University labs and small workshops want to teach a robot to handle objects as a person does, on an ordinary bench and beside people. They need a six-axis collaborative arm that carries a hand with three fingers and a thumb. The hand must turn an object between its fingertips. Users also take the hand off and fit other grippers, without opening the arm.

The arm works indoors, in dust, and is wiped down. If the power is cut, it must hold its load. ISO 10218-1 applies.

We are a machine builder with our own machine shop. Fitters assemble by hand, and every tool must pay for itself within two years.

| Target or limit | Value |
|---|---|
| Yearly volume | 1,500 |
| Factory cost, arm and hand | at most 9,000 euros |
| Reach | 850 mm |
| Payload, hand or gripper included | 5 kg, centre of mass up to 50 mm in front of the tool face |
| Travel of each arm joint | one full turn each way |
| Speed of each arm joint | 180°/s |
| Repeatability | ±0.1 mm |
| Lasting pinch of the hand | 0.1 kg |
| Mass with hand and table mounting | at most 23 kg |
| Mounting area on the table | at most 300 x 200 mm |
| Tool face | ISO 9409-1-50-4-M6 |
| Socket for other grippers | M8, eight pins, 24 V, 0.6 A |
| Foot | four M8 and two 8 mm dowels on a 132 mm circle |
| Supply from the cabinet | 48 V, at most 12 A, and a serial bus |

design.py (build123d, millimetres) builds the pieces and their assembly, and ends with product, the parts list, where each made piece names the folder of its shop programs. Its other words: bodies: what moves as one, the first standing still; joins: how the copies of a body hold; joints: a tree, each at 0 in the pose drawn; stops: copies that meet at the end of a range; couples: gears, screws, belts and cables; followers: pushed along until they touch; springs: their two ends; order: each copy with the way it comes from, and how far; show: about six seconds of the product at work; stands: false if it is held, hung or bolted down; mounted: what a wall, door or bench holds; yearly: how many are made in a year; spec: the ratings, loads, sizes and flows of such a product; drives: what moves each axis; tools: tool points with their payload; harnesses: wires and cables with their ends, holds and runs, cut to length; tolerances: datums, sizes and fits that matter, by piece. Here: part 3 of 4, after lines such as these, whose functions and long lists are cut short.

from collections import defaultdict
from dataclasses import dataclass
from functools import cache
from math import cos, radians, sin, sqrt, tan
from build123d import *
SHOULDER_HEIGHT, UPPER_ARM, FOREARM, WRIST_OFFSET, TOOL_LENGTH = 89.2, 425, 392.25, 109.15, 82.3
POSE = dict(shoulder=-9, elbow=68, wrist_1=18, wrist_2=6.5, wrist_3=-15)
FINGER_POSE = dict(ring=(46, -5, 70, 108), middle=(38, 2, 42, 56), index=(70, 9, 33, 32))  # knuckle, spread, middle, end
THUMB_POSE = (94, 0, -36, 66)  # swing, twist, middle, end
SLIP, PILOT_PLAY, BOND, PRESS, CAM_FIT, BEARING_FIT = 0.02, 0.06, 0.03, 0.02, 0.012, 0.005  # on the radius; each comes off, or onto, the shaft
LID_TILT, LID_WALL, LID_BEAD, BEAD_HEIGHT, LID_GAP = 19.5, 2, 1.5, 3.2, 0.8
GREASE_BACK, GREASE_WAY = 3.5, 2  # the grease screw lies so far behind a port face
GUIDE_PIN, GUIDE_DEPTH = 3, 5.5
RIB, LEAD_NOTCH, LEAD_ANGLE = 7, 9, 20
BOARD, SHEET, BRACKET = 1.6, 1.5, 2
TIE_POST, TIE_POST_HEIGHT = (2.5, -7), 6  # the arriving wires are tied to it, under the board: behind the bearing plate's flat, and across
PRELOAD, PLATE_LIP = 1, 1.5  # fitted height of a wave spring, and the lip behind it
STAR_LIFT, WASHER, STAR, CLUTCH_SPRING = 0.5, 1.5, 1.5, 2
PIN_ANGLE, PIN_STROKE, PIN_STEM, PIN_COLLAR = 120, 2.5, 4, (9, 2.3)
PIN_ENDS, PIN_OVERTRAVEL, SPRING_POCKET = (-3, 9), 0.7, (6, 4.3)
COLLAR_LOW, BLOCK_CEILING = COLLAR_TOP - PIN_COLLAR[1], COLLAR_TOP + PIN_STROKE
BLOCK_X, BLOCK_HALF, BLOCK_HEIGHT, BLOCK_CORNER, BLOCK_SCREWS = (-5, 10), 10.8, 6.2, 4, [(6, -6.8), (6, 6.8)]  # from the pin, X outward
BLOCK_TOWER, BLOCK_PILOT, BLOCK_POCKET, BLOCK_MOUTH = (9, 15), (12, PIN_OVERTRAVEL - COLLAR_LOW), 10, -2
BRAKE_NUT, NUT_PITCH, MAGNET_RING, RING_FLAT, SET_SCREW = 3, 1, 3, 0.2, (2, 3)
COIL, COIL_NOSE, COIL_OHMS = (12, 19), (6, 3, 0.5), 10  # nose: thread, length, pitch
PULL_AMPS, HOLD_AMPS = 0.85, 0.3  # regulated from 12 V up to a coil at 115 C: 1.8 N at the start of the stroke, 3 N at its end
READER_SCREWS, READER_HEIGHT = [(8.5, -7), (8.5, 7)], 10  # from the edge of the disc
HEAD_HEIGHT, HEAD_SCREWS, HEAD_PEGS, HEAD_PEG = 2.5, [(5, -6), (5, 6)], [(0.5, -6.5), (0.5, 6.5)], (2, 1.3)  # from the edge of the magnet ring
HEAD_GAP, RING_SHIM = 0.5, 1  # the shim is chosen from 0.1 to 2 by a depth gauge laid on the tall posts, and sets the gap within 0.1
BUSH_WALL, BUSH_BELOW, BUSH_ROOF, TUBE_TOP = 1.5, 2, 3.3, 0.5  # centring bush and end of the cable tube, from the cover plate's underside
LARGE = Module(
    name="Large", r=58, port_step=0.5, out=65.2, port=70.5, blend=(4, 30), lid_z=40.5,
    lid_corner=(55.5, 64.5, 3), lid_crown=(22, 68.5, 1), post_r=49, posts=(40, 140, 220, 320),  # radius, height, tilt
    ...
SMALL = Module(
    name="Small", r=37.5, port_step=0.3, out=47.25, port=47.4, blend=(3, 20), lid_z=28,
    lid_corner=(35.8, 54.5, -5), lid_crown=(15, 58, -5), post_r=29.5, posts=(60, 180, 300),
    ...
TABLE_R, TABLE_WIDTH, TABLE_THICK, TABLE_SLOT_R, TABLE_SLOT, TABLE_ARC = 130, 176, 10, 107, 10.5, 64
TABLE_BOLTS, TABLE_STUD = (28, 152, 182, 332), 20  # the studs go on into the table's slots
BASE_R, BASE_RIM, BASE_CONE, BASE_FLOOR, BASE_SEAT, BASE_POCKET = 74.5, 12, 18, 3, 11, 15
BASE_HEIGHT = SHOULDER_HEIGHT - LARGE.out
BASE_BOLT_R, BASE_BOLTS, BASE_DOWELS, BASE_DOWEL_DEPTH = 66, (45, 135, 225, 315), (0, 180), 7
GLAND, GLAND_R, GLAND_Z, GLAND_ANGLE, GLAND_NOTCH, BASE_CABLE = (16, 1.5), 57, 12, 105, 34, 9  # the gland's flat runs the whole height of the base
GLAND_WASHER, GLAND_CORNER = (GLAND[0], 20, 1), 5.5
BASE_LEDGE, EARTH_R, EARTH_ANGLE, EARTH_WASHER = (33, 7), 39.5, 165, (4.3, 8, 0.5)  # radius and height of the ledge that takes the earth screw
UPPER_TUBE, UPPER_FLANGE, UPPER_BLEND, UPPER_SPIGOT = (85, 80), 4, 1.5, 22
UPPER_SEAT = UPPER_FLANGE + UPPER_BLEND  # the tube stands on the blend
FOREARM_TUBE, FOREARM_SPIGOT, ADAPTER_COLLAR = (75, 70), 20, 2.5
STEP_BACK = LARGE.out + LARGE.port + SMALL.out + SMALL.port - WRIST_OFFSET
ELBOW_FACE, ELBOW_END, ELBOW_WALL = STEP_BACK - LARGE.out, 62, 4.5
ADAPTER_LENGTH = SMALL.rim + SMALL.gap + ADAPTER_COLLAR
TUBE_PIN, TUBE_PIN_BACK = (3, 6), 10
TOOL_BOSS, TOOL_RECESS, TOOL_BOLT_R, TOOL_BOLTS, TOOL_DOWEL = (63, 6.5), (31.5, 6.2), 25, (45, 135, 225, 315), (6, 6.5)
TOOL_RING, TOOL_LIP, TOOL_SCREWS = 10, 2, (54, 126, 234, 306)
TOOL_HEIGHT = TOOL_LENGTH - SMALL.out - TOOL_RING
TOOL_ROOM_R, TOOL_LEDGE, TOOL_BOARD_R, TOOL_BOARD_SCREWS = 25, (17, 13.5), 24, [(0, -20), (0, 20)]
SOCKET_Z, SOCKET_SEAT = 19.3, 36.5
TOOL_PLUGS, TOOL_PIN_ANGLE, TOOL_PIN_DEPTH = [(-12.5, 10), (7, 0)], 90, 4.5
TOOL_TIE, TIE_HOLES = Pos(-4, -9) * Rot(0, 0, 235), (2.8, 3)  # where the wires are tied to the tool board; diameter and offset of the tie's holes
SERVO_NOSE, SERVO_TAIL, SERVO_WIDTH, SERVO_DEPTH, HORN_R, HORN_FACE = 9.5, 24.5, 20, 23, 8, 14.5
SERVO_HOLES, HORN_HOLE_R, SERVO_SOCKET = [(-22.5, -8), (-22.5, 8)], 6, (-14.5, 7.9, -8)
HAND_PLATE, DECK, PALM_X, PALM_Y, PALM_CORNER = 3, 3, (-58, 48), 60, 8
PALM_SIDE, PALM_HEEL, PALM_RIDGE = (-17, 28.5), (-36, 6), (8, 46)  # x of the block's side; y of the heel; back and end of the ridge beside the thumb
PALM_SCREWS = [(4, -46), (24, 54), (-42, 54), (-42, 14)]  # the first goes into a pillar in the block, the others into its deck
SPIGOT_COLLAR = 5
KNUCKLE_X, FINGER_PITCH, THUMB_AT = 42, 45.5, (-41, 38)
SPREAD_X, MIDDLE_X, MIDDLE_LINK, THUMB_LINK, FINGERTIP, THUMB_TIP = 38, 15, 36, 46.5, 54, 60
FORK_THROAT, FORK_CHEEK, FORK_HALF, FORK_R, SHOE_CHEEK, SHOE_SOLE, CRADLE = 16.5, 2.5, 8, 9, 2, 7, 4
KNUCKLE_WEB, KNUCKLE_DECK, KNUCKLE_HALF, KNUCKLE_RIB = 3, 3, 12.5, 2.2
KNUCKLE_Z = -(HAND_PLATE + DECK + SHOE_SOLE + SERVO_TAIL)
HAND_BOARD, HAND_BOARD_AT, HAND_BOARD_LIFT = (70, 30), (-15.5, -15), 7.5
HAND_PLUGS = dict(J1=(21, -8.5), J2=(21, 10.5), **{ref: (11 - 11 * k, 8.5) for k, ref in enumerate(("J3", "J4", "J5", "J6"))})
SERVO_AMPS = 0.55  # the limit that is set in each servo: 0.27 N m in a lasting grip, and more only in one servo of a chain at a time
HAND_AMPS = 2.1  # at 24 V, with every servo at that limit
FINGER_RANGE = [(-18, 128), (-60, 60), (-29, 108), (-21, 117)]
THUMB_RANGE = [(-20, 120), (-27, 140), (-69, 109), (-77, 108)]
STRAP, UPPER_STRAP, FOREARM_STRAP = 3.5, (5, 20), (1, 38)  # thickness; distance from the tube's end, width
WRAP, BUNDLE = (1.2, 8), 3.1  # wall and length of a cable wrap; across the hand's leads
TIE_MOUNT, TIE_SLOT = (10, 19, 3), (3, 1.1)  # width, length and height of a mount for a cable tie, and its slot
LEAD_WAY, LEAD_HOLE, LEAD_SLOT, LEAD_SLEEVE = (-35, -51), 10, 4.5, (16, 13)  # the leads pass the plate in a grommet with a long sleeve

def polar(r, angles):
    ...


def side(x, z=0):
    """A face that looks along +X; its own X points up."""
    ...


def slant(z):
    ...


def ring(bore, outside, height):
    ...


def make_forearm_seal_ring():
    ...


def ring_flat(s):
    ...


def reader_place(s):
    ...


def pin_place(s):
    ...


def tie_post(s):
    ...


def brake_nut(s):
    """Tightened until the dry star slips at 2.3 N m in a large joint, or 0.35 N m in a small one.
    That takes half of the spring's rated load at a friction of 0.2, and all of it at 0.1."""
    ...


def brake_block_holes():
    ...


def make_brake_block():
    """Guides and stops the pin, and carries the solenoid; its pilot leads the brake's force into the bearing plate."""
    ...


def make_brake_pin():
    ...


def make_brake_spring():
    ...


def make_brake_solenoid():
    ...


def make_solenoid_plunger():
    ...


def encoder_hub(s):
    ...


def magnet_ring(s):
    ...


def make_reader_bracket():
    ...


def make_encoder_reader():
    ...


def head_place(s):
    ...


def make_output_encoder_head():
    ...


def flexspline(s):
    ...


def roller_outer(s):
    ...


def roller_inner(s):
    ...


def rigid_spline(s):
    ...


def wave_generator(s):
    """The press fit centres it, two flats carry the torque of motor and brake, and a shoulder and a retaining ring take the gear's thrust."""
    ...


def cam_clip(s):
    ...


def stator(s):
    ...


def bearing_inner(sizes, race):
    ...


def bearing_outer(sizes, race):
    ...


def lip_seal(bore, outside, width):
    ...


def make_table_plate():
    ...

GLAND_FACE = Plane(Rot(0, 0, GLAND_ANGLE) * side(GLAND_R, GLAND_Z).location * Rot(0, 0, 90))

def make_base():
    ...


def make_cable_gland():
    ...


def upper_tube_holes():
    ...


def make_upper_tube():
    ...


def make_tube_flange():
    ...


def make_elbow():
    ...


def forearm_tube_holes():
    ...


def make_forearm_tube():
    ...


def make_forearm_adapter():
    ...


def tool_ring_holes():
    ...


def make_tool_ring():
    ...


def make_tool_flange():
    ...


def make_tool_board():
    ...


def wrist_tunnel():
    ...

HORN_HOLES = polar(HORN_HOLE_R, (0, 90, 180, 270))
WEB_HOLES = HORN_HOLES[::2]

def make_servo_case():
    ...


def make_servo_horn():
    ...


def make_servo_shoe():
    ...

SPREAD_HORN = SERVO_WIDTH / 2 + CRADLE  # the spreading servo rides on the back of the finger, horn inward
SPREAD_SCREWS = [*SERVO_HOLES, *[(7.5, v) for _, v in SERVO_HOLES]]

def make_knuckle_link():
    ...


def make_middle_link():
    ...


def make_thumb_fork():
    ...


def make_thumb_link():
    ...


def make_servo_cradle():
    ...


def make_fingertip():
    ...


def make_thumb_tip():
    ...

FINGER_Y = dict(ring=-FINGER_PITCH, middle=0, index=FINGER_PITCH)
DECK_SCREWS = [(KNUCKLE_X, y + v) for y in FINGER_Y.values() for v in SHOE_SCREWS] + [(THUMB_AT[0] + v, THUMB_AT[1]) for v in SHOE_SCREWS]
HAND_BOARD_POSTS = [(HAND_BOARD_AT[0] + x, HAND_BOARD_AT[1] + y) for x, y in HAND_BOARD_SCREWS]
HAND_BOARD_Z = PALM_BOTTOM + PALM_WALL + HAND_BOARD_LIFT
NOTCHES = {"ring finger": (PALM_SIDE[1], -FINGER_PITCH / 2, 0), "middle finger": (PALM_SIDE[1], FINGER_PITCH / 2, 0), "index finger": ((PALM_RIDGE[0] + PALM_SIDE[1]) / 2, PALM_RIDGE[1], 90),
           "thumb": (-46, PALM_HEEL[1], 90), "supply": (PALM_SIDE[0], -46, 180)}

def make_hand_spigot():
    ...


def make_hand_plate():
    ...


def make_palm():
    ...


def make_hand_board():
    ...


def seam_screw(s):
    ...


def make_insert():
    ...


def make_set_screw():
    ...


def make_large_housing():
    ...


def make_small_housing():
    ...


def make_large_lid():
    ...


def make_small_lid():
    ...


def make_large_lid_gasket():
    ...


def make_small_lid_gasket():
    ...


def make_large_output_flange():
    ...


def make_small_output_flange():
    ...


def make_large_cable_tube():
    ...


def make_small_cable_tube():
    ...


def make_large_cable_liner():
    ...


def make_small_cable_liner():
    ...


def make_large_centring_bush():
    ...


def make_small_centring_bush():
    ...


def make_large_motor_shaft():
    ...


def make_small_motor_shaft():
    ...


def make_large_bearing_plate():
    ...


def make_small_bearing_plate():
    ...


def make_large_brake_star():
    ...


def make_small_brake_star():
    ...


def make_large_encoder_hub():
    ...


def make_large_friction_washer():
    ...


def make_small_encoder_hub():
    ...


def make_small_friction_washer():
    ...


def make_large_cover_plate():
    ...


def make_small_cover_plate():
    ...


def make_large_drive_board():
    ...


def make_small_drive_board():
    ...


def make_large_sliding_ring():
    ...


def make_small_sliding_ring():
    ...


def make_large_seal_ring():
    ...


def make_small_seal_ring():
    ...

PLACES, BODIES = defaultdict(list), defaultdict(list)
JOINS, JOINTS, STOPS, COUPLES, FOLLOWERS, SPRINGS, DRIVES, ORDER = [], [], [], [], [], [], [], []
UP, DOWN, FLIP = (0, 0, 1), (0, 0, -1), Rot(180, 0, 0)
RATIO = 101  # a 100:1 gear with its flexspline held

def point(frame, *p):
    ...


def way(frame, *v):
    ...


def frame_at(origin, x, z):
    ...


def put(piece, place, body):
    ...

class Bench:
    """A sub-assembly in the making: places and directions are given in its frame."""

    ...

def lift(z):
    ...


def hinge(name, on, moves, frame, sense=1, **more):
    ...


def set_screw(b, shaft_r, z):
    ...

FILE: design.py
class Joint:
    """One drive module. frame: its housing; flange: its output; case and output: the bodies that these belong to."""

    def __init__(self, name, s, frame, flange, case, output, moves):
        self.name, self.s, self.frame, self.flange, self.case, self.output = name, s, frame, flange, case, output
        self.port = frame * side(s.port).location
        n, rotor, pin, push, slip = s.name + " ", name + " rotor", name + " brake pin", name + " brake plunger", name + " brake star"
        b = self.bench = Bench(name + " module", frame, case)

        def motor_bearing(z):
            rings = [put(n + "motor bearing outer", frame * lift(z), case), put(n + "motor bearing inner", frame * lift(z), rotor)]
            b.step(rings)
            return rings[1]

        # motor
        self.housing = b.fit(n + "housing")
        front = motor_bearing(s.front)
        self.stator = b.fit(n + "motor stator")
        spindle = Bench(name + " shaft", frame, rotor)
        shaft = spindle.fit(n + "motor shaft")
        magnets = spindle.fit(n + "motor rotor", lift(s.stack[0]))
        b.take(spindle)
        rear = motor_bearing(s.rear)
        b.fit(n + "bearing wave spring", lift(s.rear + s.bearing[2]))
        plate = b.fit(n + "bearing plate")
        self.tie_post = b.fit("Nylon standoff", Pos(*tie_post(s), s.deck))
        b.ring_of(f"Cap screw M{s.screw}x{2 * s.screw + 4}", polar(s.plate_r, s.plate_screws), s.deck, travel=90)

        # gear and output; while the cam is pressed on, with retaining compound, the shaft's free rear end stands on the anvil, so that no force passes the bearings
        seal = b.fit(n + "shaft seal", lift(s.brim + s.seal[2]) * FLIP, DOWN)
        cam, cup = put(n + "wave generator", frame, rotor), put(n + "flexspline", frame, case)
        spline = put(n + "circular spline", flange, output)
        b.step([cam, cup, spline, put(n + "crossed roller bearing outer", frame, case), put(n + "crossed roller bearing inner", flange, output)], DOWN, 60)
        b.ring_of(f"Cap screw M{s.screw}x{s.gear_screw}", polar(s.gear_bolt_r, s.gear_bolts), s.brim - s.gear_ring, DOWN)
        b.fit(n + "cam retaining ring", lift(s.cam_low - s.clip[0]), DOWN, 20, body=rotor)
        hub = Bench(name + " output", flange, output)
        self.disc = hub.fit(n + "output flange")
        nose_seal = hub.fit(n + "nose seal", lift(s.spline - s.nose_seal[2]), travel=20)
        tube = hub.fit(n + "cable tube", travel=20)
        liner = hub.fit(n + "cable liner", source=DOWN, travel=150)
        b.take(hub, DOWN)
        b.on(flange, output).ring_of(f"Cap screw M{s.screw}x{s.gear_screw}", polar(s.spline_bolt_r, s.spline_bolts), s.face - s.pilot_length + s.screw + 0.2, DOWN)

        # brake
        at_pin = pin_place(s)
        spring = b.fit("Brake spring", at_pin * lift(s.deck - SPRING_POCKET[1]))
        catch = b.fit("Brake pin", at_pin * lift(s.deck), body=pin)
        b.fit(n + "friction washer", lift(s.star_z - WASHER), body=rotor)
        star = b.fit(n + "brake star", lift(s.star_z), body=slip)
        washer = b.fit(n + "friction washer", lift(s.star_z + STAR), body=rotor)
        b.fit(n + "brake wave spring", lift(s.hub_z - CLUTCH_SPRING), body=rotor)
        b.fit(n + "brake nut", lift(s.hub_z), body=rotor)
        guide = b.fit("Brake block", at_pin * lift(s.deck))
        b.on(frame * at_pin).ring_of("Cap screw M3x8", BLOCK_SCREWS, s.deck + BLOCK_HEIGHT - brake_block_holes()[-1].head[1], travel=90)

        # board and encoders
        posts = lambda z: [Rot(0, 0, a) * Pos(s.post_r, 0, z) for a in s.posts]
        b.fit("Board standoff", posts(s.deck) + [reader_place(s) * Pos(x, y, s.deck) for x, y in READER_SCREWS])
        self.board = b.fit(n + "drive board", lift(s.board_z))
        on_block = frame * at_pin * lift(s.deck + BLOCK_TOWER[1])
        coil = self.coil = put("Brake solenoid", on_block, case)
        plunger = put("Solenoid plunger", on_block, push)
        b.step([coil, plunger], travel=40)
        wheel = Bench(name + " code wheel", frame, rotor)
        encoder_hub = wheel.fit(n + "encoder hub")
        steady = [put(n + "tube bearing " + part, frame * lift(s.tube_bearing_z), body) for part, body in (("outer", rotor), ("inner", output))]
        wheel.step(steady, travel=20)
        disc = wheel.fit(n + "encoder disc", lift(s.disc_z), travel=20)
        set_screw(wheel, s.hub_seat / 2 - SLIP, s.set_screw_z)
        b.take(wheel)
        r = b.on(frame * reader_place(s))
        r.fit("Reader bracket", lift(s.board_top))
        self.reader = r.fit_round("Encoder reader", lift(s.board_top + BRACKET), (5, 0, 0), (0, 0, 50))
        r.ring_of("Cap screw M3x18", READER_SCREWS, s.board_top + BRACKET + READER_HEIGHT)
        b.fit("Tall standoff", posts(s.board_top))
        b.on(flange, output).fit(n + "encoder shim", lift(s.ring_z))
        magnet = Bench(name + " magnet ring", flange, output)
        magnet.fit(n + "output encoder ring", lift(s.ring_z + RING_SHIM))
        set_screw(magnet, ring_flat(s), s.ring_z + RING_SHIM + MAGNET_RING / 2)
        b.take(magnet)
        top = Bench(name + " cover", frame, case)
        self.cover = top.fit(n + "cover plate", lift(s.cover_z))
        bush = top.fit(n + "centring bush", lift(s.cover_z), travel=20)
        self.head = top.fit("Output encoder head", head_place(s) * lift(s.cover_z - HEAD_HEIGHT), DOWN, 20)
        top.on(frame * head_place(s)).ring_of("Pan screw M2x4", HEAD_SCREWS, s.cover_z + SHEET)
        b.take(top)
        b.fit("Short standoff", posts(s.cover_z + SHEET))

        JOINS.extend([[self.stator, self.housing, "glue"], [magnets, shaft, "glue"], [front, shaft, "press"], [rear, shaft, "press"], [cam, shaft, "press"],
                      [seal, self.housing, "press"], [nose_seal, self.disc, "press"], [tube, self.disc, "glue"], [liner, tube, "stake"], [bush, self.cover, "press"],
                      [disc, encoder_hub, "glue"], [steady[0], encoder_hub, "glue"]])
        sense = 1 if s is LARGE else -1
        hinge(name, output if moves == case else case, moves, frame, sense, range=[-360, 360])
        hinge(rotor, case, rotor, frame, sense)
        hinge(slip, rotor, slip, frame * lift(s.star_z), holds_by=[washer, star])
        for slider, low in ((push, 0), (pin, -PIN_OVERTRAVEL)):  # drawn under power: the plunger holds the pin down, clear of the star
            JOINTS.append({"name": slider, "type": "slide", "on": case, "moves": slider, "at": point(frame * at_pin, 0, 0, s.deck), "axis": way(frame, *UP), "range": [low, PIN_STROKE]})
        STOPS.extend({"joint": joint, "at": at, "between": pair} for joint, at, pair in
                     ((pin, -PIN_OVERTRAVEL, [catch, plate]), (pin, PIN_STROKE, [catch, guide]), (push, 0, [plunger, coil]), (push, PIN_STROKE, [plunger, coil])))
        FOLLOWERS.append({"joint": pin, "between": [catch, plunger], "toward": 1})
        SPRINGS.append({"copy": spring, "from": [case, point(frame * at_pin, 0, 0, s.deck - SPRING_POCKET[1])], "to": [pin, point(frame * at_pin, 0, 0, s.deck + COLLAR_LOW)]})
        COUPLES.append({"follows": rotor, "drive": name, "ratio": -RATIO if moves == case else RATIO, "between": [cam, spline], "unit": True})
        rated, peak = (108, 150) if s is LARGE else (11, 28)  # rated is the gear's limit for mean torque
        DRIVES.append({"joint": name, "by": [self.stator, magnets], "rated": rated, "peak": peak, "speed": 180, "brake": True})

    def close(self, bench):
        s, b = self.s, bench.on(self.frame, self.case)
        b.fit(s.name + " lid gasket", slant(s.lid_z).location, travel=60)
        b.fit(s.name + " lid", travel=60)
        b.ring_of("Button screw M3x6", polar(s.post_r, s.posts), s.seat + LID_WALL, travel=20)


def dress_port(b, s, r, seam=True):
    """Guide pin, grease screw and the screws that wait for the keyholes; the bench's frame is the port's face."""
    owner = b.steps[0]["put"][0]
    JOINS.append([b.fit("Dowel 3x8", Pos(-s.bolt_r, 0, -GUIDE_DEPTH), travel=20), owner, "press"])
    b.fit("Cap screw M3x5", Pos(r - 0.4, 0, -GREASE_BACK) * Rot(0, 90, 0), (1, 0, 0), 15)
    if seam:
        b.fit(s.name + " seam screw", [Rot(0, 0, a) * Pos(s.bolt_r, 0, s.rim) for a in s.bolts], travel=20)


def seal_seam(b, s):
    b.wrap(s.name + " sliding ring", lift(s.rim), "opened")
    b.wrap(s.name + " seal ring", lift(s.rim), "opened")  # a closed ring, parked on the housing beforehand and stretched into the seam


# ---------------------------------------------------------------- the arm
def flange_on(frame, s):
    return frame * side(s.port + s.out).location


FOOT = lift(TABLE_THICK)
AT_1 = FOOT * lift(SHOULDER_HEIGHT)
AT_2 = flange_on(AT_1, LARGE) * Rot(0, 0, POSE["shoulder"])
AT_3 = AT_2 * Pos(UPPER_ARM, 0, 0) * Rot(0, 0, 180)
ELBOW = AT_3 * Rot(0, 0, 180 + POSE["elbow"]) * lift(-STEP_BACK)
AT_4 = ELBOW * frame_at((FOREARM, 0, 0), (-1, 0, 0), DOWN)
AT_5 = AT_4 * Rot(0, 0, -POSE["wrist_1"]) * frame_at((0, 0, -SMALL.out - SMALL.port), UP, (1, 0, 0))
AT_6 = AT_5 * Rot(0, 0, -POSE["wrist_2"]) * frame_at((0, 0, -SMALL.out - SMALL.port), UP, (0, 1, 0))
TOOL = AT_6 * Rot(0, 0, POSE["wrist_3"]) * lift(-TOOL_LENGTH)
HAND = TOOL * Rot(0, 0, 180) * lift(-SPIGOT_COLLAR)

line = Bench("arm", Pos(), "foot", ORDER)
line.fit("Table plate")
line.ring_of("Table stud", polar(TABLE_SLOT_R, TABLE_BOLTS), TABLE_STUD)
line.ring_of("Washer M8", polar(TABLE_SLOT_R, TABLE_BOLTS), TABLE_THICK)
line.ring_of("Table nut", polar(TABLE_SLOT_R, TABLE_BOLTS), TABLE_THICK + 1.6)
JOINS.extend([line.ring_of(pin, [at], TABLE_THICK + BASE_DOWEL_DEPTH - 16), "Table plate-1", "press"] for pin, at in zip(("Dowel 8x16", "Diamond pin"), polar(BASE_BOLT_R, BASE_DOWELS)))

J1 = Joint("base", LARGE, AT_1, AT_1, "shoulder", "foot", "shoulder")
J2 = Joint("shoulder", LARGE, AT_2, flange_on(AT_1, LARGE), "upper arm", "shoulder", "upper arm")
J3 = Joint("elbow", LARGE, AT_3, ELBOW * lift(STEP_BACK), "upper arm", "forearm", "forearm")
J4 = Joint("wrist 1", SMALL, AT_4, flange_on(AT_5, SMALL), "forearm", "wrist 1 link", "wrist 1 link")
J5 = Joint("wrist 2", SMALL, AT_5, flange_on(AT_6, SMALL), "wrist 1 link", "wrist 2 link", "wrist 2 link")
J6 = Joint("wrist 3", SMALL, AT_6, TOOL * lift(TOOL_LENGTH), "wrist 2 link", "hand", "hand")
ARM = (J1, J2, J3, J4, J5, J6)


def build_arm():
    base = Bench("base with screws", FOOT, "foot")
    base.fit("Base")
    base.fit("Gland washer", GLAND_FACE.location, tuple(GLAND_FACE.z_dir), 30)
    base.fit("Cable gland", GLAND_FACE.offset(GLAND_WASHER[2]).location, tuple(GLAND_FACE.z_dir), 30)
    base.ring_of("Earth washer", polar(EARTH_R, [EARTH_ANGLE]), BASE_LEDGE[1])
    base.ring_of("Earth screw", polar(EARTH_R, [EARTH_ANGLE]), BASE_LEDGE[1] + EARTH_WASHER[2])
    dress_port(base.on(FOOT * lift(BASE_HEIGHT)), LARGE, LARGE.r)
    line.take(base, travel=30)
    line.on(FOOT).ring_of("Cap screw M8x20", polar(BASE_BOLT_R, BASE_BOLTS), BASE_SEAT)
    for j in ARM:
        dress_port(j.bench.on(j.port), j.s, j.s.port_r, seam=j not in (J2, J3))

    upper = Bench("upper tube with flanges", J2.port, "upper arm")
    upper.fit("Upper tube", lift(UPPER_SEAT))
    JOINS.extend([upper.on(j.port).fit("Tube flange", source=DOWN, travel=40), "Upper tube-1", "glue"] for j in (J2, J3))
    JOINS.extend([upper.fit("Dowel 3x6", lift(UPPER_SEAT) * h.plane.location * Pos(*at, -TUBE_PIN[1]), tuple(h.plane.z_dir), 10), "Upper tube-1", "press"]
                 for h in upper_tube_holes() for at in h.at)

    fore = Bench("forearm with elbow", ELBOW, "forearm")
    fore.fit("Elbow")
    tube = fore.on(ELBOW * side(ELBOW_END).location)
    JOINS.append([tube.fit("Forearm tube", travel=40), "Elbow-1", "glue"])
    JOINS.append([fore.on(J4.port).fit("Forearm adapter", source=DOWN, travel=40), "Forearm tube-1", "glue"])
    JOINS.extend([tube.fit("Dowel 3x6", side(FOREARM_TUBE[0] / 2 - TUBE_PIN[1], z).location, (1, 0, 0), 10), "Forearm tube-1", "press"] for z, _ in forearm_tube_holes()[0].at)
    dress_port(fore.on(ELBOW * lift(ELBOW_FACE)), LARGE, LARGE.r)
    fore.on(J4.port).take(J4.bench, DOWN, 40, SMALL.twist)  # its wires drop down the tube, and are drawn out at the elbow's open port
    fore.on(J4.port).wrap("Forearm seal ring", lift(SMALL.rim), "opened")  # a closed ring, stretched into the seam

    cup = Bench("tool flange with board", TOOL, "hand")
    cup.fit("Tool flange")
    JOINS.append([cup.ring_of("Dowel 3x8", polar(SMALL.bolt_r, [TOOL_PIN_ANGLE]), TOOL_HEIGHT - TOOL_PIN_DEPTH), "Tool flange-1", "press"])
    JOINS.append([cup.fit("Centre plug", lift(TOOL_RECESS[1]) * FLIP, DOWN, 20), "Tool flange-1", "snap"])
    cup.fit("Tool board", lift(TOOL_LEDGE[1]), travel=30)
    cup.ring_of("Button screw M3x6", TOOL_BOARD_SCREWS, TOOL_LEDGE[1] + BOARD)
    cup.fit("Tool socket", side(SOCKET_SEAT, SOCKET_Z).location, (1, 0, 0), 20)
    tool = Bench("tool end", TOOL, "hand")
    tool.fit("Tool ring", lift(TOOL_HEIGHT))
    tool.take(cup, DOWN, 20)
    tool.ring_of("Cap screw M3x10", polar(SMALL.bolt_r, TOOL_SCREWS), TOOL_HEIGHT + TOOL_RING - tool_ring_holes()[-2].head[1])
    dress_port(tool.on(TOOL * lift(TOOL_HEIGHT + TOOL_RING)), SMALL, SMALL.r)

    def mate(j, group, grommet):
        """The wires that hang from the port are fed straight through this joint's cable tube while the seam is still open, and the split grommet is closed round them.
        The screw heads pass through the keyholes of the flange, and a twist locks them.
        They stand loose until a flat spanner tightens them through the gap, but are drawn tight throughout"""
        face = line.on(j.flange * lift(j.s.face), j.output)
        face.take(group, *((UP, 40, -j.s.twist) if group is j.bench else (DOWN, 40, j.s.twist)))
        j.grommet = line.on(j.frame, j.case).wrap(grommet, lift(j.s.cover_z + BUSH_ROOF), "opened")
        seal_seam(line.on(j.frame * lift(j.s.face), j.case), j.s)

    mate(J1, J1.bench, "Thick grommet")
    mate(J2, J2.bench, "Thick grommet")
    for j, group, source in ((J2, upper, UP), (J3, J3.bench, DOWN)):
        face = line.on(j.port, "upper arm")
        face.take(group, source, 40)
        for angle in LARGE.bolts:
            beside = face.on(j.port * Rot(0, 0, angle))
            beside.fit_round("Cap screw M4x12", Pos(LARGE.bolt_r, 0, UPPER_FLANGE), (0, 0, 30), (60, 0, 0))
    mate(J3, fore, "Thick grommet")
    mate(J4, J5.bench, "Thin grommet")
    mate(J5, J6.bench, "Thin grommet")
    mate(J6, tool, "Tool grommet")
    for j in ARM:
        j.close(line)


# ---------------------------------------------------------------- the hand
CHAINS = defaultdict(list)  # each digit's servos from the palm outward: copy and frame

def servo(b, digit, axis, case, horn, on, case_moves, sense, limits, angle, source):
    """Puts a servo in, coming from source (in the frame of whichever of its parts is held), and gives the body that it moves."""
    name = f"{digit} {axis}"
    parts = [put("Servo case", case, name if case_moves else on), put("Servo horn", horn, on if case_moves else name)]
    b.on(horn if case_moves else case).step(parts, source, 40)
    hinge(name, on, name, case, sense, range=[limit - angle for limit in limits])
    DRIVES.append({"joint": name, "by": parts, "rated": 0.18, "peak": 0.9, "speed": 480})
    CHAINS[digit].append((parts[0], case))
    return name


def both_sides(b, piece, points, z):
    b.ring_of(piece, points, z, UP, 12)
    b.ring_of(piece, points, -z, DOWN, 12)


def screw_tail(b):
    both_sides(b, "Pan screw M2x8", SERVO_HOLES, SERVO_DEPTH / 2 + SHOE_CHEEK)


def screw_fork(b):
    both_sides(b, "Pan screw M2x5", HORN_HOLES, HORN_FACE + FORK_CHEEK)


def root(digit, axis, case, horn, limits, angle):
    b = Bench(digit, case, "hand")
    b.fit("Servo shoe")
    body = servo(b, digit, axis, case, horn, "hand", False, -1, limits, angle, (1, 0, 0))
    screw_tail(b)
    return b, body


def cradle(b, x):
    b.fit("Servo cradle", source=(0, -1, 0), travel=40)
    b.fit("Pan screw M2x5", [Pos(x, SERVO_WIDTH / 2 + 1.7, z) * Rot(90, 0, 0) for z in (-HORN_HOLE_R, HORN_HOLE_R)], (0, -1, 0), 30)


def last_joint(b, digit, horn, body, sense, limits, angle, piece):
    case = horn * Rot(0, 0, sense * angle)
    end = b.on(case, servo(b, digit, "end", case, horn, body, True, sense, limits, angle, (-1, 0, 0)))
    screw_fork(b.on(horn, body))
    shoe = end.fit("Servo shoe", source=(-1, 0, 0), travel=12)
    screw_tail(end)
    JOINS.append([end.fit(piece, source=(-1, 0, 0), travel=6), shoe, "glue"])


def build_finger(name):
    digit, angles = name + " finger", FINGER_POSE[name]
    knuckle = HAND * frame_at((KNUCKLE_X, FINGER_Y[name], KNUCKLE_Z), (1, 0, 0), (0, -1, 0))
    first = knuckle * Rot(0, 0, -angles[0])
    swung = first * Pos(SPREAD_X, 0, 0) * Rot(0, angles[1], 0)
    second = swung * Pos(MIDDLE_X, 0, 0)
    third = second * Rot(0, 0, -angles[2])
    riding = frame_at((0, SPREAD_HORN + HORN_FACE, 0), (-1, 0, 0), (0, -1, 0))
    spread = first * Pos(SPREAD_X, 0, 0) * riding

    b, body = root(digit, "knuckle", knuckle * Rot(0, 0, -90), first, FINGER_RANGE[0], angles[0])
    b.on(first, body).fit("Knuckle link", source=(1, 0, 0), travel=30)
    screw_fork(b.on(first, body))
    carrier = b.on(spread, body)
    body = servo(b, digit, "spread", spread, swung * riding, body, False, -1, FINGER_RANGE[1], angles[1], UP)
    carrier.ring_of("Pan screw M2x8", SPREAD_SCREWS, -SERVO_DEPTH / 2 - KNUCKLE_DECK, DOWN, 12)
    cradle(held := b.on(second, body), -MIDDLE_X)
    body = servo(b, digit, "middle", second, third, body, False, -1, FINGER_RANGE[2], angles[2], (0, -1, 0))
    screw_tail(held)
    b.on(third, body).fit("Middle link", source=(1, 0, 0), travel=30)
    screw_fork(b.on(third, body))
    last_joint(b, digit, third * Pos(MIDDLE_LINK, 0, 0) * Rot(0, 0, 180), body, -1, FINGER_RANGE[3], angles[3], "Fingertip")
    return b


def build_thumb():
    digit, angles = "thumb", THUMB_POSE
    first = HAND * frame_at((*THUMB_AT, KNUCKLE_Z), DOWN, (1, 0, 0))
    swung = first * Rot(0, 0, -angles[0])
    second = swung * frame_at((0, 0, HORN_FACE + SPREAD_HORN), (1, 0, 0), (0, 1, 0))
    twisted = second * Rot(0, 0, angles[1])
    yoke = twisted * frame_at((0, 0, HORN_FACE + FORK_CHEEK + FORK_THROAT), DOWN, (1, 0, 0))
    third = yoke * Rot(0, 0, angles[2])

    b, body = root(digit, "swing", first, swung, THUMB_RANGE[0], angles[0])
    cradle(held := b.on(second, body), 0)
    body = servo(b, digit, "twist", second, twisted, body, False, 1, THUMB_RANGE[1], angles[1], (0, -1, 0))
    screw_tail(held)
    y = b.on(yoke, body)
    y.fit("Thumb fork", source=(-1, 0, 0), travel=30)
    y.fit("Pan screw M2x5", [Pos(FORK_THROAT, 0, z) * Rot(0, -90, 0) for z, _ in WEB_HOLES], (-1, 0, 0), 30)
    body = servo(b, digit, "middle", third, yoke, body, True, 1, THUMB_RANGE[2], angles[2], (-1, 0, 0))
    screw_fork(y)
    b.on(third, body).fit("Thumb link", source=(-1, 0, 0), travel=12)
    screw_tail(b.on(third, body))
    last_joint(b, digit, third * Pos(-THUMB_LINK, 0, 0), body, 1, THUMB_RANGE[3], angles[3], "Thumb tip")
    return b


def build_hand():
    mount = line.on(HAND, "hand")
    JOINS.append([mount.fit("Dowel 6x14", Pos(-TOOL_BOLT_R, 0, SPIGOT_COLLAR + TOOL_DOWEL[1] - 14), DOWN, 20), "Tool flange-1", "press"])
    mount.fit("Hand spigot", source=DOWN, travel=20)
    mount.fit("Hand plate", lift(-HAND_PLATE), DOWN, 20)
    mount.ring_of("Cap screw M6x14", polar(TOOL_BOLT_R, TOOL_BOLTS), -HAND_PLATE, DOWN)
    palm = Bench("palm with digits", HAND, "hand")
    palm.fit("Palm")
    JOINS.extend([palm.ring_of("Insert M3", [at], -HAND_PLATE), "Palm-1", "press"] for at in PALM_SCREWS)
    palm.fit("Hand board", Pos(*HAND_BOARD_AT, HAND_BOARD_Z), travel=50)
    palm.ring_of("Tapping screw", HAND_BOARD_POSTS, HAND_BOARD_Z + BOARD)
    palm.take(build_thumb(), DOWN, 60)
    for name in ("index", "middle", "ring"):
        palm.take(build_finger(name), (1, 0, 0), 120)
    palm.ring_of("Tapping screw", DECK_SCREWS, -HAND_PLATE, travel=15)
    mount.take(palm, DOWN, 30)
    mount.ring_of("Cap screw M3x8", PALM_SCREWS, 0, travel=15)


STRAPS = {"Upper strap": (J2.port * lift(UPPER_FLANGE + UPPER_STRAP[0]), "upper arm", "Upper tube-1"),
          "Forearm strap": (J4.port * lift(ADAPTER_LENGTH + FOREARM_STRAP[0]), "forearm", "Forearm tube-1"),
          "Wrist strap": (AT_4, "forearm", J4.housing)}

build_arm()
build_hand()
JOINS.extend([line.on(place, body).wrap(piece, Pos(), "wound"), round_what, "tie"] for piece, (place, body, round_what) in STRAPS.items())


# ================================================================ wiring
HARNESSES = []
# Size and number of the wires of each pole, and the amps of all joints beyond at their rating, up to the supply's limit.
# The shorter a twisted run, the finer its wires: through base and shoulder two share each solder cup.
TRUNKS = {"Base cable": ("AWG20", 2, 12), "Shoulder link": ("AWG20", 2, 12), "Upper arm link": ("AWG16", 1, 12), "Forearm link": ("AWG16", 1, 7),
          "Wrist 1 link": ("AWG22", 1, 4.8), "Wrist 2 link": ("AWG22", 1, 2.6), "Tool link": ("AWG26", 1, 0.4)}
LINK_FUSE, TOOL_FUSE = 5, 1  # amps, on each small drive board: ahead of J2 for a wrist link, and of J5 for the tool link
MOTOR_WIRE = {LARGE: ("AWG18", 9), SMALL: ("AWG22", 2)}
POWER, DATA = {"+48V": "red", "GND": "black"}, {"RS485_A": "white", "RS485_B": "black"}
TOOL_PINS = [("AI2", "white"), ("AI3", "brown"), ("DI1", "green"), ("DI0", "yellow"), ("+24V", "grey"), ("DO1", "pink"), ("DO0", "blue"), ("GND", "red")]
FREE_LENGTHS = {
    "Large motor": [75], "Large motor encoder": [37], "Large output encoder": [28], "Large brake": [45],
    "Small motor": [65], "Small motor encoder": [32], "Small output encoder": [15], "Small brake": [40],
    "Base cable": [210, 33, 43, 181, 53, 63], "Shoulder link": [57, 47, 173, 53, 63], "Upper arm link": [57, 47, 384, 57, 47], "Forearm link": [53, 63, 545, 46, 38],
    "Wrist 1 link": [36, 48, 127, 44, 36], "Wrist 2 link": [36, 48, 127, 44, 36], "Tool link": [48, 120, 19], "Tool socket": [14],
    "ring finger": [65, 115, 65, 125], "middle finger": [90, 115, 65, 125], "index finger": [135, 115, 65, 125], "thumb": [85, 95, 115, 75],
    "Hand leads": [85, 100, 400, 380, 62, 385, 195, 262, 600, 360, 150, 455, 655]}

LOOPS = {  # where the fitter leads the hand's leads across each joint, from the hand down
    "wrist 3": [[82, -325, 672], [96, -288, 656], [114, -243, 634], [133, -203, 645], [139, -208, 674], [136, -255, 674], [147, -314, 678], [157, -356, 695]],
    "wrist 2": [[153, -350, 760], [180, -310, 765], [220, -250, 755], [228, -205, 755], [200, -215, 765], [168, -270, 772], [138, -300, 773]],
    "wrist 1": [[72, -266, 778], [68, -318, 760], [62, -335, 700], [55, -335, 645], [32, -335, 650], [42, -335, 705], [54, -320, 765], [55, -288, 786]],
    "elbow": [[48, -15, 510], [46, -22, 420], [42, -42, 310], [58, -55, 265], [66, -45, 340], [72, -18, 425], [95, 6, 452]],
    "shoulder": [[76, 70, 55], [82, 45, 18], [86, -10, 13], [86, -62, 13], [112, -40, 13], [120, 15, 13], [104, 68, 18], [82, 90, 60], [74, 74, 98]],
    "base": [[12, 68, 90], [-55, 62, 55], [-120, 5, 30], [-190, -25, 35], [-255, 30, 50], [-240, 125, 45]]}


def harness(name, ends, runs, lengths=None, **more):
    """Each None in the runs takes the next of that harness's free lengths."""
    free = iter(lengths or FREE_LENGTHS[name])
    for run in runs:
        via = run["via"] if isinstance(run, dict) else run
        via[:] = [next(free) if item is None else item for item in via]
    HARNESSES.append({"name": name, "ends": ends, "runs": runs, **more})


def spot(frame, at, **directions):
    return {"at": point(frame, *at), **{word: way(frame, *v) for word, v in directions.items()}}


def points(frame, *places):
    return [point(frame, *p) for p in places]


def plug(j, ref, **more):
    return {"board": j.board, "ref": ref, **more}


def wires(nets, size, amps):
    return [[net, f"a.{k + 1}", f"b.{k + 1}", f"{size} {colour} silicone", amps] for k, (net, colour) in enumerate(nets)]


def wire_module(j):
    """The leads of motor, encoders and brake."""
    s, f = j.s, j.frame
    gap, top = (s.flat + s.wall_r) / 2, s.board_top

    def lead(what, on, place, pitch, ref, nets, size, amps, via=()):
        harness(f"{j.name} {what}", {"a": {"on": on, "by": "lead", **place, "pitch": pitch}, "b": plug(j, ref, keyed="by length", fitted_in_place=ref == "J3")},
                [["a", None, *via, "b"]], FREE_LENGTHS[f"{s.name} {what}"], wires=wires(nets, size, amps), after=f"@{j.name} cover")

    lead("motor", j.stator, spot(f * Rot(0, 0, LEAD_ANGLE), (s.stator_r - 2, 0, s.stack[1] + s.winding / 2 - 0.5), out=(1, 0, 0), row=(0, 1, 0)), 2.4 if s is LARGE else 1.8, "J3",
         [("PHASE_U", "yellow"), ("PHASE_V", "green"), ("PHASE_W", "blue")], *MOTOR_WIRE[s], points(f, (gap, 11, s.deck), (gap - 0.5, 10, top + 15), (gap - 5, 11, top + 23)))
    lead("motor encoder", j.reader, spot(f * reader_place(s), (7, 0, top + BRACKET + READER_HEIGHT), out=UP, row=(1, 0, 0)), 1, "J6",
         [("+3V3", "red"), ("GND", "black"), ("ENC_A", "white"), ("ENC_B", "blue"), ("ENC_I", "yellow")], "AWG28", 0.03, points(f * reader_place(s), (7, -9, top + 19)))
    lead("output encoder", j.head, spot(f * head_place(s), (8, -5, s.cover_z - HEAD_HEIGHT / 2), out=(1, 0, 0), row=(0, -1, 0)), 1, "J7",
         [("+3V3", "red"), ("GND", "black"), ("SSI_CLK", "yellow"), ("SSI_DATA", "green")], "AWG28", 0.03)
    coil = f * pin_place(s) * lift(s.deck + BLOCK_TOWER[1] + 7)  # screwed home, its lead may point any way: it is cut for the worst, away from the socket, and goes round the outer side
    lead("brake", j.coil, spot(coil * Rot(0, 0, 105), (COIL[0] / 2, 0, 0), out=(1, 0, 0), row=UP), 1, "J8", [("+12V", "red"), ("BRAKE", "black")], "AWG28", HOLD_AMPS,
         points(coil, *[(x, y, 0) for x, y in polar(11, [80]) + polar(8.5, (30, -20))]))


@dataclass
class Side:
    """One end of a trunk: its plugs, its holds, the runs between them, the points that lead away, the end and pin of each net, and the supply's name behind a fuse."""
    ends: dict
    holds: dict
    runs: list
    lead: list
    pins: dict
    fused: str = ""


def board_plugs(j, e, refs, **more):
    ends = {f"{e} {kind}": plug(j, ref, keyed="like sockets carry the same nets", **more) for kind, ref in zip(("power", "data"), refs)}
    first = 1 + len(POWER) * (j.s is SMALL and "J5" in refs)  # there the tool's supply comes ahead of the bus
    return ends, {net: (end, k) for end, nets, start in zip(ends, (j.s.power_pins, DATA), (1, first)) for k, net in enumerate(nets, start)}


def branch(hold, via, end):
    return {"via": [hold, None, *via, end], **({"cover": "twisted"} if end.endswith("data") else {})}


def shaft_side(j, e):
    """From a joint's plugs to the grommet over its cover plate, and on through its hollow shaft; the plugs go on after threading.
    The tool link has one plug only, which takes its supply from the smaller fuse."""
    s, f = j.s, j.frame
    ends, pins = board_plugs(j, e, ("J2", "J5"), fitted_in_place=True)
    if j is J6:
        ends, pins = {"wrist": ends[e + " data"]}, {net: ("wrist", k + 1) for k, net in enumerate(POWER | DATA)}
    grip = {"by": j.grommet, **spot(f, (0, 0, s.cover_z + BUSH_ROOF + SHEET / 2), along=UP)}
    runs = [branch(e, [point(f, *[v / 2 for v in s.plugs[end["ref"]][:2]], s.cover_z + 12)], name) for name, end in ends.items()]
    return Side(ends, {e: grip}, runs, points(f, (0, 0, s.cover_z - 12), (0, 0, s.brim), (0, 0, s.nose)), pins, "+48V_TOOL>" if j is J6 else "+48V_OUT>" * (s is SMALL))


def port_side(j, e, ready=True):
    """From a joint's two plugs over the edge of its board and down into its side port.
    ready: the module leaves its bench with these wires plugged, tied to the bearing plate and hanging from the port."""
    s, f = j.s, j.frame
    gap, y, step = (s.flat + s.wall_r) / 2, TIE_POST[1], {"after": f"@{j.name} cover"} if ready else {}
    ends, pins = board_plugs(j, e, ("J1", "J4"), **step)
    runs = [branch(e, points(f, (gap - 0.5, v, s.board_top + rise - 7), (gap - 5.5, v - 2, s.board_top + rise)), name) for name, v, rise in zip(ends, (y + 1, y - 5), (s.power_rise, 14))]
    return Side(ends, {e: spot(f, (s.flat + 3.2, y, s.deck + TIE_POST_HEIGHT / 2), along=UP) | ({"tie": j.tie_post, **step} if ready else {})}, runs, points(f, (gap, y, s.deck - 6)), pins)


def base_side():
    """The cabinet's cable ends its jacket behind the gland; its earth core and the drain wire of its screen share a ring lug on the base."""
    f, screw = FOOT * Rot(0, 0, GLAND_ANGLE), FOOT * Rot(0, 0, EARTH_ANGLE)
    ends = {"cabinet": {"by": "open", **spot(f, (265, 40, BASE_CABLE / 2 - TABLE_THICK + 0.2), out=(-0.9, -0.4, 0))}, "a": {"by": "strip", **spot(f, (40, 0, GLAND_Z), along=(-1, 0, 0))},
            "earth": {"on": "Earth screw-1", "by": "ring M4", **spot(screw, (EARTH_R, 0, BASE_LEDGE[1] + EARTH_WASHER[2]), out=(-1, 0, 0), row=UP), "after": "Earth screw-1"}}
    return Side(ends, {"gland": {"by": "Cable gland-1", **spot(f, (GLAND_R + GLAND_WASHER[2] + 15, 0, GLAND_Z), along=(1, 0, 0)), "after": "Earth screw-1"}},
                [["cabinet", None, "gland", None, "a"], ["a", None, point(f, 18, 10, 10), "earth"]], points(f, (12, 0, 6)), {net: ("a", k + 1) for k, net in enumerate(POWER | DATA)})


def tool_side():
    f, step = TOOL * lift(TOOL_LEDGE[1] + BOARD) * TOOL_TIE, {"after": "Tool board-1"}
    return Side({"tool": {"board": "Tool board-1", "ref": "J1", **step}}, {"b": {"tie": "Tool board-1", **spot(f, (0, 0, 2), along=(1, 0, 0)), **step}},
                [["b", None, "tool"]], [], {net: ("tool", k + 1) for k, net in enumerate(POWER | DATA)})


def trunk(name, after, a, between_them, b, **lay):
    """The supply and a data pair from one board to the next, held on both sides of each joint. In a hollow shaft's liner the finely stranded, thin-walled wires lie loose, and each takes
    its own twist; along the arm's tubes they are twisted together."""
    size, count, amps = TRUNKS[name]
    single = lambda nets, gauge, load: [[a.fused * (net == "+48V") + net, *["{}.{}".format(*end.pins[net]) for end in (a, b)], f"{gauge} {colour} PTFE flex", load] for net, colour in nets.items()]
    harness(name, a.ends | b.ends, [*a.runs, {"via": ["a", None, *a.lead, *between_them, *b.lead[::-1], "b"], **lay}, *b.runs], holds=a.holds | b.holds, after=after,
            wires=single(POWER, size, amps / count) * count + single(DATA, "AWG26", 0.05))
    return HARNESSES[-1]


def wire_arm():
    for j in ARM:
        wire_module(j)
    feed, (_, count, amps) = trunk("Base cable", J1.grommet, base_side(), [], shaft_side(J1, "b")), TRUNKS["Base cable"]
    cores = [*[(net, colour, amps / count) for net, colour in POWER.items()], *[(net, colour + " 0.14 mm2", 0.05) for net, colour in DATA.items()], ("PE", "green-yellow 1.34 mm2", 0), ("PE", "grey 0.14 mm2", 0)]
    feed["cables"] = [{"kind": "4x0.62 PTFE hybrid cable with an earth core, a screened twisted pair and its drain wire", "d": BASE_CABLE, "from": "cabinet", "to": "a",
                       "cores": [[net, str(k + 1), str(k + 1), *rest] for k, (net, *rest) in enumerate(cores) for _ in range(count if net in POWER else 1)]}]
    feed["wires"] += [["PE", "a.5", "earth.1", "AWG16 green-yellow silicone"], ["PE", "a.6", "earth.1", "AWG26 grey silicone"]]
    trunk("Shoulder link", J2.grommet, port_side(J1, "a"), [], shaft_side(J2, "b"))
    trunk("Upper arm link", "@" + J3.bench.name, port_side(J2, "a"), points(J2.port, (0, 0, 0)) + points(J3.port, (0, 0, 0)), port_side(J3, "b", ready=False), cover="twisted")
    trunk("Forearm link", J3.grommet, shaft_side(J3, "a"), points(ELBOW, (15, 0, 18), (ELBOW_END, 0, 0)) + points(J4.port, (0, 0, 0)), port_side(J4, "b"), cover="twisted")
    trunk("Wrist 1 link", J4.grommet, shaft_side(J4, "a"), [], port_side(J5, "b"))
    trunk("Wrist 2 link", J5.grommet, shaft_side(J5, "a"), [], port_side(J6, "b"))
    trunk("Tool link", J6.grommet, shaft_side(J6, "a"), [], tool_side())
    harness("Tool socket", {"a": {"on": "Tool socket-1", "by": "lead", **spot(TOOL, (SOCKET_SEAT - 9, 0, SOCKET_Z), out=(-1, 0, 0)),
                                  "pins": {str(k + 1): point(TOOL, SOCKET_SEAT - 9, y, SOCKET_Z + z) for k, (y, z) in enumerate(polar(1.5, range(0, 360, 45)))}},
                            "b": {"board": "Tool board-1", "ref": "J2", "fitted_in_place": True}}, [["a", None, "b"]], wires=wires(TOOL_PINS, "AWG28", 0.6), after="Tool socket-1")


def servo_end(servo, side_of, **more):
    """A servo's socket on that side, and a point that the lead passes on its way out."""
    (copy, frame), (x, y, z) = servo, SERVO_SOCKET
    return {"on": copy, "by": "JST EH 3", **spot(frame, (x, side_of * y, z), out=DOWN, row=(side_of, 0, 0)), "keyed": "both sockets are on one bus", **more}, point(frame, x, side_of * (y + 3), z - 10)


def wire_hand():
    for digit, ref in zip(("ring finger", "middle finger", "index finger", "thumb"), ("J3", "J4", "J5", "J6")):
        chain, (x, y), (u, v, angle) = CHAINS[digit], [a + b for a, b in zip(HAND_BOARD_AT, HAND_PLUGS[ref])], NOTCHES[digit]
        inside = {"ring finger": [(x + 9, y - 7, -15)], "middle finger": [(x + 9, y + 5, -15), (14, 0, -20)], "index finger": [(x + 9, y + 6, -12), (10, 1, -12), (16, 14, -16)], "thumb": [(x - 5, y + 2, -15)]}[digit]
        feed = points(HAND, *inside) + points(HAND * Pos(u, v, -22) * Rot(0, 0, angle), (-2, 0, 0))
        links = [({"board": "Hand board-1", "ref": ref, "keyed": "all four are on one bus"}, feed, servo_end(chain[0], 1 if digit == "thumb" else -1, after=chain[0][0]))]
        for (out, into), near, far in zip(((-1, 1), (-1, -1), (1, 1)) if digit == "thumb" else ((1, -1), (1, 1), (-1, -1)), chain, chain[1:]):
            end, first = servo_end(near, out)
            links.append((end, [first], servo_end(far, into)))
        if digit == "thumb":  # the second lead goes round the inner side of the first servo
            links[1][1].extend(points(HAND * Pos(*THUMB_AT, KNUCKLE_Z), (-18, -20, 21), (0, -22, 22), (16, -16, 24)))
        else:  # the last lead's slack lies in a loop over the back of its servo
            links[-1][1].extend(points(chain[-1][1], (14, -6, -23), (11, -15, -8), (3, -16, 9), (-11, -17, 10), (-19, -18, -4)))
        for k, (a, via, (b, last)) in enumerate(links):
            harness(f"{digit} lead {k + 1}", {"a": a, "b": b}, [["a", None, *via, last, "b"]], FREE_LENGTHS[digit][k:], after="@ring finger",
                    wires=[[net, f"a.{n + 1}", f"b.{n + 1}", "AWG22 black silicone", 0.02 if net == "DATA" else round(SERVO_AMPS * (len(chain) - k), 2)] for n, net in enumerate(("GND", "+5V_" + ref, "DATA"))])


def wrapped(strap_name, r, angle, z, lean):
    """A wrap that holds the hand's leads round a strap on a tube of that radius, or leans so many degrees toward its axis."""
    frame, body, _ = STRAPS[strap_name]
    b = line.on(frame * Rot(0, 0, angle) * Pos(r + STRAP + WRAP[0] + BUNDLE / 2 - 0.1, 0, z) * Rot(lean - 90, 0, 0), body)
    JOINS.append([b.wrap("Bundle wrap", lift(-WRAP[1] / 2), "wound"), strap_name + "-1", "sew"])
    return {"by": JOINS[-1][0], **spot(b.frame, (0, 0, 0), along=UP)}


def tied(frame, body, owner, r, angle, z):
    """A mount that is stuck on a tube or housing of that radius, and the tie that holds the hand's leads along it."""
    b = line.on(frame * Rot(0, 0, angle) * Pos(r, 0, z), body)
    JOINS.append([b.fit("Tie mount", source=(1, 0, 0), travel=10), owner, "glue"])
    return {"tie": JOINS[-1][0], **spot(b.frame, (TIE_MOUNT[2] + BUNDLE / 2, 0, 0), along=UP)}


def wire_outside():
    """The hand's supply and data run as one bundle. It is held on every link, and crosses each joint in a loop of its own that winds round it in a whole turn either way."""
    upper, upper_r, fore, fore_r = STRAPS["Upper strap"], UPPER_TUBE[0] / 2, STRAPS["Forearm strap"], FOREARM_TUBE[0] / 2
    about = lambda frame, *places: [point(frame * Rot(0, 0, angle), r, 0, z) for r, angle, z in places]
    grommet = line.on(HAND, "hand").fit("Hand grommet", Pos(*LEAD_WAY), DOWN, 15)
    holds = {"hand": {"by": grommet, **spot(HAND, (*LEAD_WAY, -HAND_PLATE / 2), along=UP)},
             "wrist 3": tied(AT_6, J6.case, J6.housing, SMALL.r, 275, -20), "wrist 2": tied(AT_5, J5.case, J5.housing, SMALL.r, 105, -12),
             "neck": tied(J5.port, J5.case, J5.housing, SMALL.port_r, 270, -26),
             "wrist 1": {"by": "Wrist strap-1", **spot(AT_4 * wrist_tunnel(), (0, 0, -5), along=UP)}, "forearm": wrapped("Forearm strap", fore_r, 355, 22, -30),
             "bend": tied(*fore, fore_r, 215, 240), "elbow": tied(*upper, upper_r, 225, 240), "upper arm": wrapped("Upper strap", upper_r, 60, 10, -30),
             "shoulder": tied(AT_2, J2.case, J2.housing, LARGE.r, 260, -47), "base": tied(J1.port, J1.case, J1.housing, LARGE.port_r + 0.05, 270, -10)}
    board = lambda ref: {"board": "Hand board-1", "ref": ref, "after": "@ring finger"}
    ends = {"a": {"by": "open", "at": [-120, 190, 12], "out": [-0.9, -0.3, 0.4]}, "b": board("J1"), "data": board("J2")}
    to_grommet = lambda z: points(HAND, (-7, -36, z + 3), (PALM_SIDE[0], -46, z), (LEAD_WAY[0] + 4, LEAD_WAY[1] + 1, -23))
    supply = [[net, f"a.{k + 1}", f"b.{k + 1}", f"AWG22 {colour} PTFE flex", HAND_AMPS] for k, (net, colour) in enumerate((("+24V", "red"), ("GND", "black")))]
    data = [[net, f"a.{len(supply) + k + 1}", f"data.{k + 1}", "AWG26 black silicone", 0.05] for k, net in enumerate((*DATA, "COMMON"))]
    legs = {  # the points that lead to each hold from the one before
        "wrist 3": LOOPS["wrist 3"], "wrist 2": LOOPS["wrist 2"], "neck": about(AT_5, (48, 112, 8), (46, 100, 14)), "wrist 1": LOOPS["wrist 1"],
        "forearm": about(AT_4, (42, 232, -10), (44, 228, 20), (30, 225, 60), (30, 320, 66), (60, 345, 54)), "bend": about(fore[0], (52, 322, 42), (66, 290, 90), (54, 240, 165)),
        "elbow": LOOPS["elbow"], "upper arm": about(upper[0], (58, 260, 195), (100, 320, 130), (100, 345, 60), (58, 25, 22)),
        "shoulder": about(upper[0], (64, 85, -18)) + about(AT_2, (68, 285, 0)), "base": LOOPS["shoulder"], "a": LOOPS["base"]}
    down_the_arm = ["hand", *[item for hold, places in legs.items() for item in (None, *places, hold)]]
    harness("Hand leads", ends, [["b", None, *to_grommet(-29), "hand"], {"via": ["data", None, *to_grommet(-24), "hand"], "cover": "twisted"}, {"via": down_the_arm, "cover": "twisted"}],
            holds=holds, wires=supply + data)


wire_arm()
wire_hand()
wire_outside()


def copies(piece, shape):
    return [place * shape for place in PLACES[piece]]


if __name__ == "__main__":
    assembly = Compound(children=[
        *copies("Large housing", make_large_housing()),  # Large housing
        *copies("Large lid", make_large_lid()),  # Large lid
        *copies("Large lid gasket", make_large_lid_gasket()),  # Large lid gasket
        *copies("Large output flange", make_large_output_flange()),  # Large output flange
        *copies("Large cable tube", make_large_cable_tube()),  # Large cable tube
        *copies("Large cable liner", make_large_cable_liner()),  # Large cable liner
        *copies("Large centring bush", make_large_centring_bush()),  # Large centring bush
        *copies("Large cam retaining ring", cam_clip(LARGE)),  # Large cam retaining ring
        *copies("Large encoder shim", ring(LARGE.ring_bore, LARGE.ring_bore + 6, RING_SHIM)),  # Large encoder shim
        *copies("Large motor shaft", make_large_motor_shaft()),  # Large motor shaft
        *copies("Large bearing plate", make_large_bearing_plate()),  # Large bearing plate
        *copies("Large brake star", make_large_brake_star()),  # Large brake star
        *copies("Large encoder hub", make_large_encoder_hub()),  # Large encoder hub
        *copies("Large cover plate", make_large_cover_plate()),  # Large cover plate
        *copies("Large drive board", make_large_drive_board()),  # Large drive board
        *copies("Large sliding ring", make_large_sliding_ring()),  # Large sliding ring
        *copies("Large seal ring", make_large_seal_ring()),  # Large seal ring
        *copies("Large flexspline", flexspline(LARGE)),  # Large flexspline
        *copies("Large circular spline", rigid_spline(LARGE)),  # Large circular spline
        *copies("Large wave generator", wave_generator(LARGE)),  # Large wave generator
        *copies("Large crossed roller bearing outer", roller_outer(LARGE)),  # Large crossed roller bearing outer
        *copies("Large crossed roller bearing inner", roller_inner(LARGE)),  # Large crossed roller bearing inner
        *copies("Large motor stator", stator(LARGE)),  # Large motor stator
        *copies("Large motor rotor", ring(LARGE.rotor_seat, 2 * LARGE.rotor_r, LARGE.stack[1] - LARGE.stack[0])),  # Large motor rotor
        *copies("Large motor bearing outer", bearing_outer(LARGE.bearing, LARGE.race)),  # Large motor bearing outer
        *copies("Large motor bearing inner", bearing_inner(LARGE.bearing, LARGE.race)),  # Large motor bearing inner
        *copies("Large bearing wave spring", ring(LARGE.bearing[1] - 4, LARGE.bearing[1] - 0.2, PRELOAD)),  # Large bearing wave spring
        *copies("Large shaft seal", lip_seal(*LARGE.seal)),  # Large shaft seal
        *copies("Large nose seal", lip_seal(*LARGE.nose_seal)),  # Large nose seal
        *copies("Large friction washer", make_large_friction_washer()),  # Large friction washer
        *copies("Large tube bearing outer", bearing_outer(LARGE.tube_bearing, LARGE.tube_race)),  # Large tube bearing outer
        *copies("Large tube bearing inner", bearing_inner(LARGE.tube_bearing, LARGE.tube_race)),  # Large tube bearing inner
        *copies("Large brake nut", brake_nut(LARGE)),  # Large brake nut
        *copies("Large brake wave spring", ring(LARGE.nut[0] + 0.2, 2 * LARGE.hub_r, CLUTCH_SPRING)),  # Large brake wave spring
        *copies("Large encoder disc", ring(LARGE.disc_bore, 2 * LARGE.disc_r, 0.6)),  # Large encoder disc
        *copies("Large output encoder ring", magnet_ring(LARGE)),  # Large output encoder ring
        *copies("Large seam screw", seam_screw(LARGE)),  # Large seam screw
        *copies("Small housing", make_small_housing()),  # Small housing
        *copies("Small lid", make_small_lid()),  # Small lid
        *copies("Small lid gasket", make_small_lid_gasket()),  # Small lid gasket
        *copies("Small output flange", make_small_output_flange()),  # Small output flange
        *copies("Small cable tube", make_small_cable_tube()),  # Small cable tube
        *copies("Small cable liner", make_small_cable_liner()),  # Small cable liner
        *copies("Small centring bush", make_small_centring_bush()),  # Small centring bush
        *copies("Small cam retaining ring", cam_clip(SMALL)),  # Small cam retaining ring
        *copies("Small encoder shim", ring(SMALL.ring_bore, SMALL.ring_bore + 6, RING_SHIM)),  # Small encoder shim
        *copies("Small motor shaft", make_small_motor_shaft()),  # Small motor shaft
        *copies("Small bearing plate", make_small_bearing_plate()),  # Small bearing plate
        *copies("Small brake star", make_small_brake_star()),  # Small brake star
        *copies("Small encoder hub", make_small_encoder_hub()),  # Small encoder hub
        *copies("Small cover plate", make_small_cover_plate()),  # Small cover plate
        *copies("Small drive board", make_small_drive_board()),  # Small drive board
        *copies("Small sliding ring", make_small_sliding_ring()),  # Small sliding ring
        *copies("Small seal ring", make_small_seal_ring()),  # Small seal ring
        *copies("Small flexspline", flexspline(SMALL)),  # Small flexspline
        *copies("Small circular spline", rigid_spline(SMALL)),  # Small circular spline
        *copies("Small wave generator", wave_generator(SMALL)),  # Small wave generator
        *copies("Small crossed roller bearing outer", roller_outer(SMALL)),  # Small crossed roller bearing outer
        *copies("Small crossed roller bearing inner", roller_inner(SMALL)),  # Small crossed roller bearing inner
        *copies("Small motor stator", stator(SMALL)),  # Small motor stator
        *copies("Small motor rotor", ring(SMALL.rotor_seat, 2 * SMALL.rotor_r, SMALL.stack[1] - SMALL.stack[0])),  # Small motor rotor
        *copies("Small motor bearing outer", bearing_outer(SMALL.bearing, SMALL.race)),  # Small motor bearing outer
        *copies("Small motor bearing inner", bearing_inner(SMALL.bearing, SMALL.race)),  # Small motor bearing inner
        *copies("Small bearing wave spring", ring(SMALL.bearing[1] - 4, SMALL.bearing[1] - 0.2, PRELOAD)),  # Small bearing wave spring
        *copies("Small shaft seal", lip_seal(*SMALL.seal)),  # Small shaft seal
        *copies("Small nose seal", lip_seal(*SMALL.nose_seal)),  # Small nose seal
        *copies("Small friction washer", make_small_friction_washer()),  # Small friction washer
        *copies("Small tube bearing outer", bearing_outer(SMALL.tube_bearing, SMALL.tube_race)),  # Small tube bearing outer
        *copies("Small tube bearing inner", bearing_inner(SMALL.tube_bearing, SMALL.tube_race)),  # Small tube bearing inner
        *copies("Small brake nut", brake_nut(SMALL)),  # Small brake nut
        *copies("Small brake wave spring", ring(SMALL.nut[0] + 0.2, 2 * SMALL.hub_r, CLUTCH_SPRING)),  # Small brake wave spring
        *copies("Small encoder disc", ring(SMALL.disc_bore, 2 * SMALL.disc_r, 0.6)),  # Small encoder disc
        *copies("Small output encoder ring", magnet_ring(SMALL)),  # Small output encoder ring
        *copies("Small seam screw", seam_screw(SMALL)),  # Small seam screw
        *copies("Table plate", make_table_plate()),  # Table plate
        *copies("Base", make_base()),  # Base
        *copies("Upper tube", make_upper_tube()),  # Upper tube
        *copies("Tube flange", make_tube_flange()),  # Tube flange
        *copies("Elbow", make_elbow()),  # Elbow
        *copies("Forearm tube", make_forearm_tube()),  # Forearm tube
        *copies("Forearm adapter", make_forearm_adapter()),  # Forearm adapter
        *copies("Forearm seal ring", make_forearm_seal_ring()),  # Forearm seal ring
        *copies("Tool ring", make_tool_ring()),  # Tool ring
        *copies("Tool flange", make_tool_flange()),  # Tool flange
        *copies("Tool board", make_tool_board()),  # Tool board
        *copies("Brake block", make_brake_block()),  # Brake block
        *copies("Brake pin", make_brake_pin()),  # Brake pin
        *copies("Brake spring", make_brake_spring()),  # Brake spring
        *copies("Reader bracket", make_reader_bracket()),  # Reader bracket
        *copies("Hand plate", make_hand_plate()),  # Hand plate
        *copies("Hand spigot", make_hand_spigot()),  # Hand spigot
        *copies("Palm", make_palm()),  # Palm
        *copies("Insert M3", make_insert()),  # Insert M3
        *copies("Hand board", make_hand_board()),  # Hand board

        *copies("Servo shoe", make_servo_shoe()),  # Servo shoe
        *copies("Knuckle link", make_knuckle_link()),  # Knuckle link
        *copies("Servo cradle", make_servo_cradle()),  # Servo cradle
        *copies("Middle link", make_middle_link()),  # Middle link
        *copies("Thumb fork", make_thumb_fork()),  # Thumb fork
        *copies("Thumb link", make_thumb_link()),  # Thumb link
        *copies("Fingertip", make_fingertip()),  # Fingertip
        *copies("Thumb tip", make_thumb_tip()),  # Thumb tip
        *copies("Servo case", make_servo_case()),  # Servo case
        *copies("Servo horn", make_servo_horn()),  # Servo horn
        *copies("Brake solenoid", make_brake_solenoid()),  # Brake solenoid
        *copies("Solenoid plunger", make_solenoid_plunger()),  # Solenoid plunger
        *copies("Set screw M2x3", make_set_screw()),  # Set screw M2x3
        *copies("Encoder reader", make_encoder_reader()),  # Encoder reader
        *copies("Output encoder head", make_output_encoder_head()),  # Output encoder head
        *copies("Cable gland", make_cable_gland()),  # Cable gland
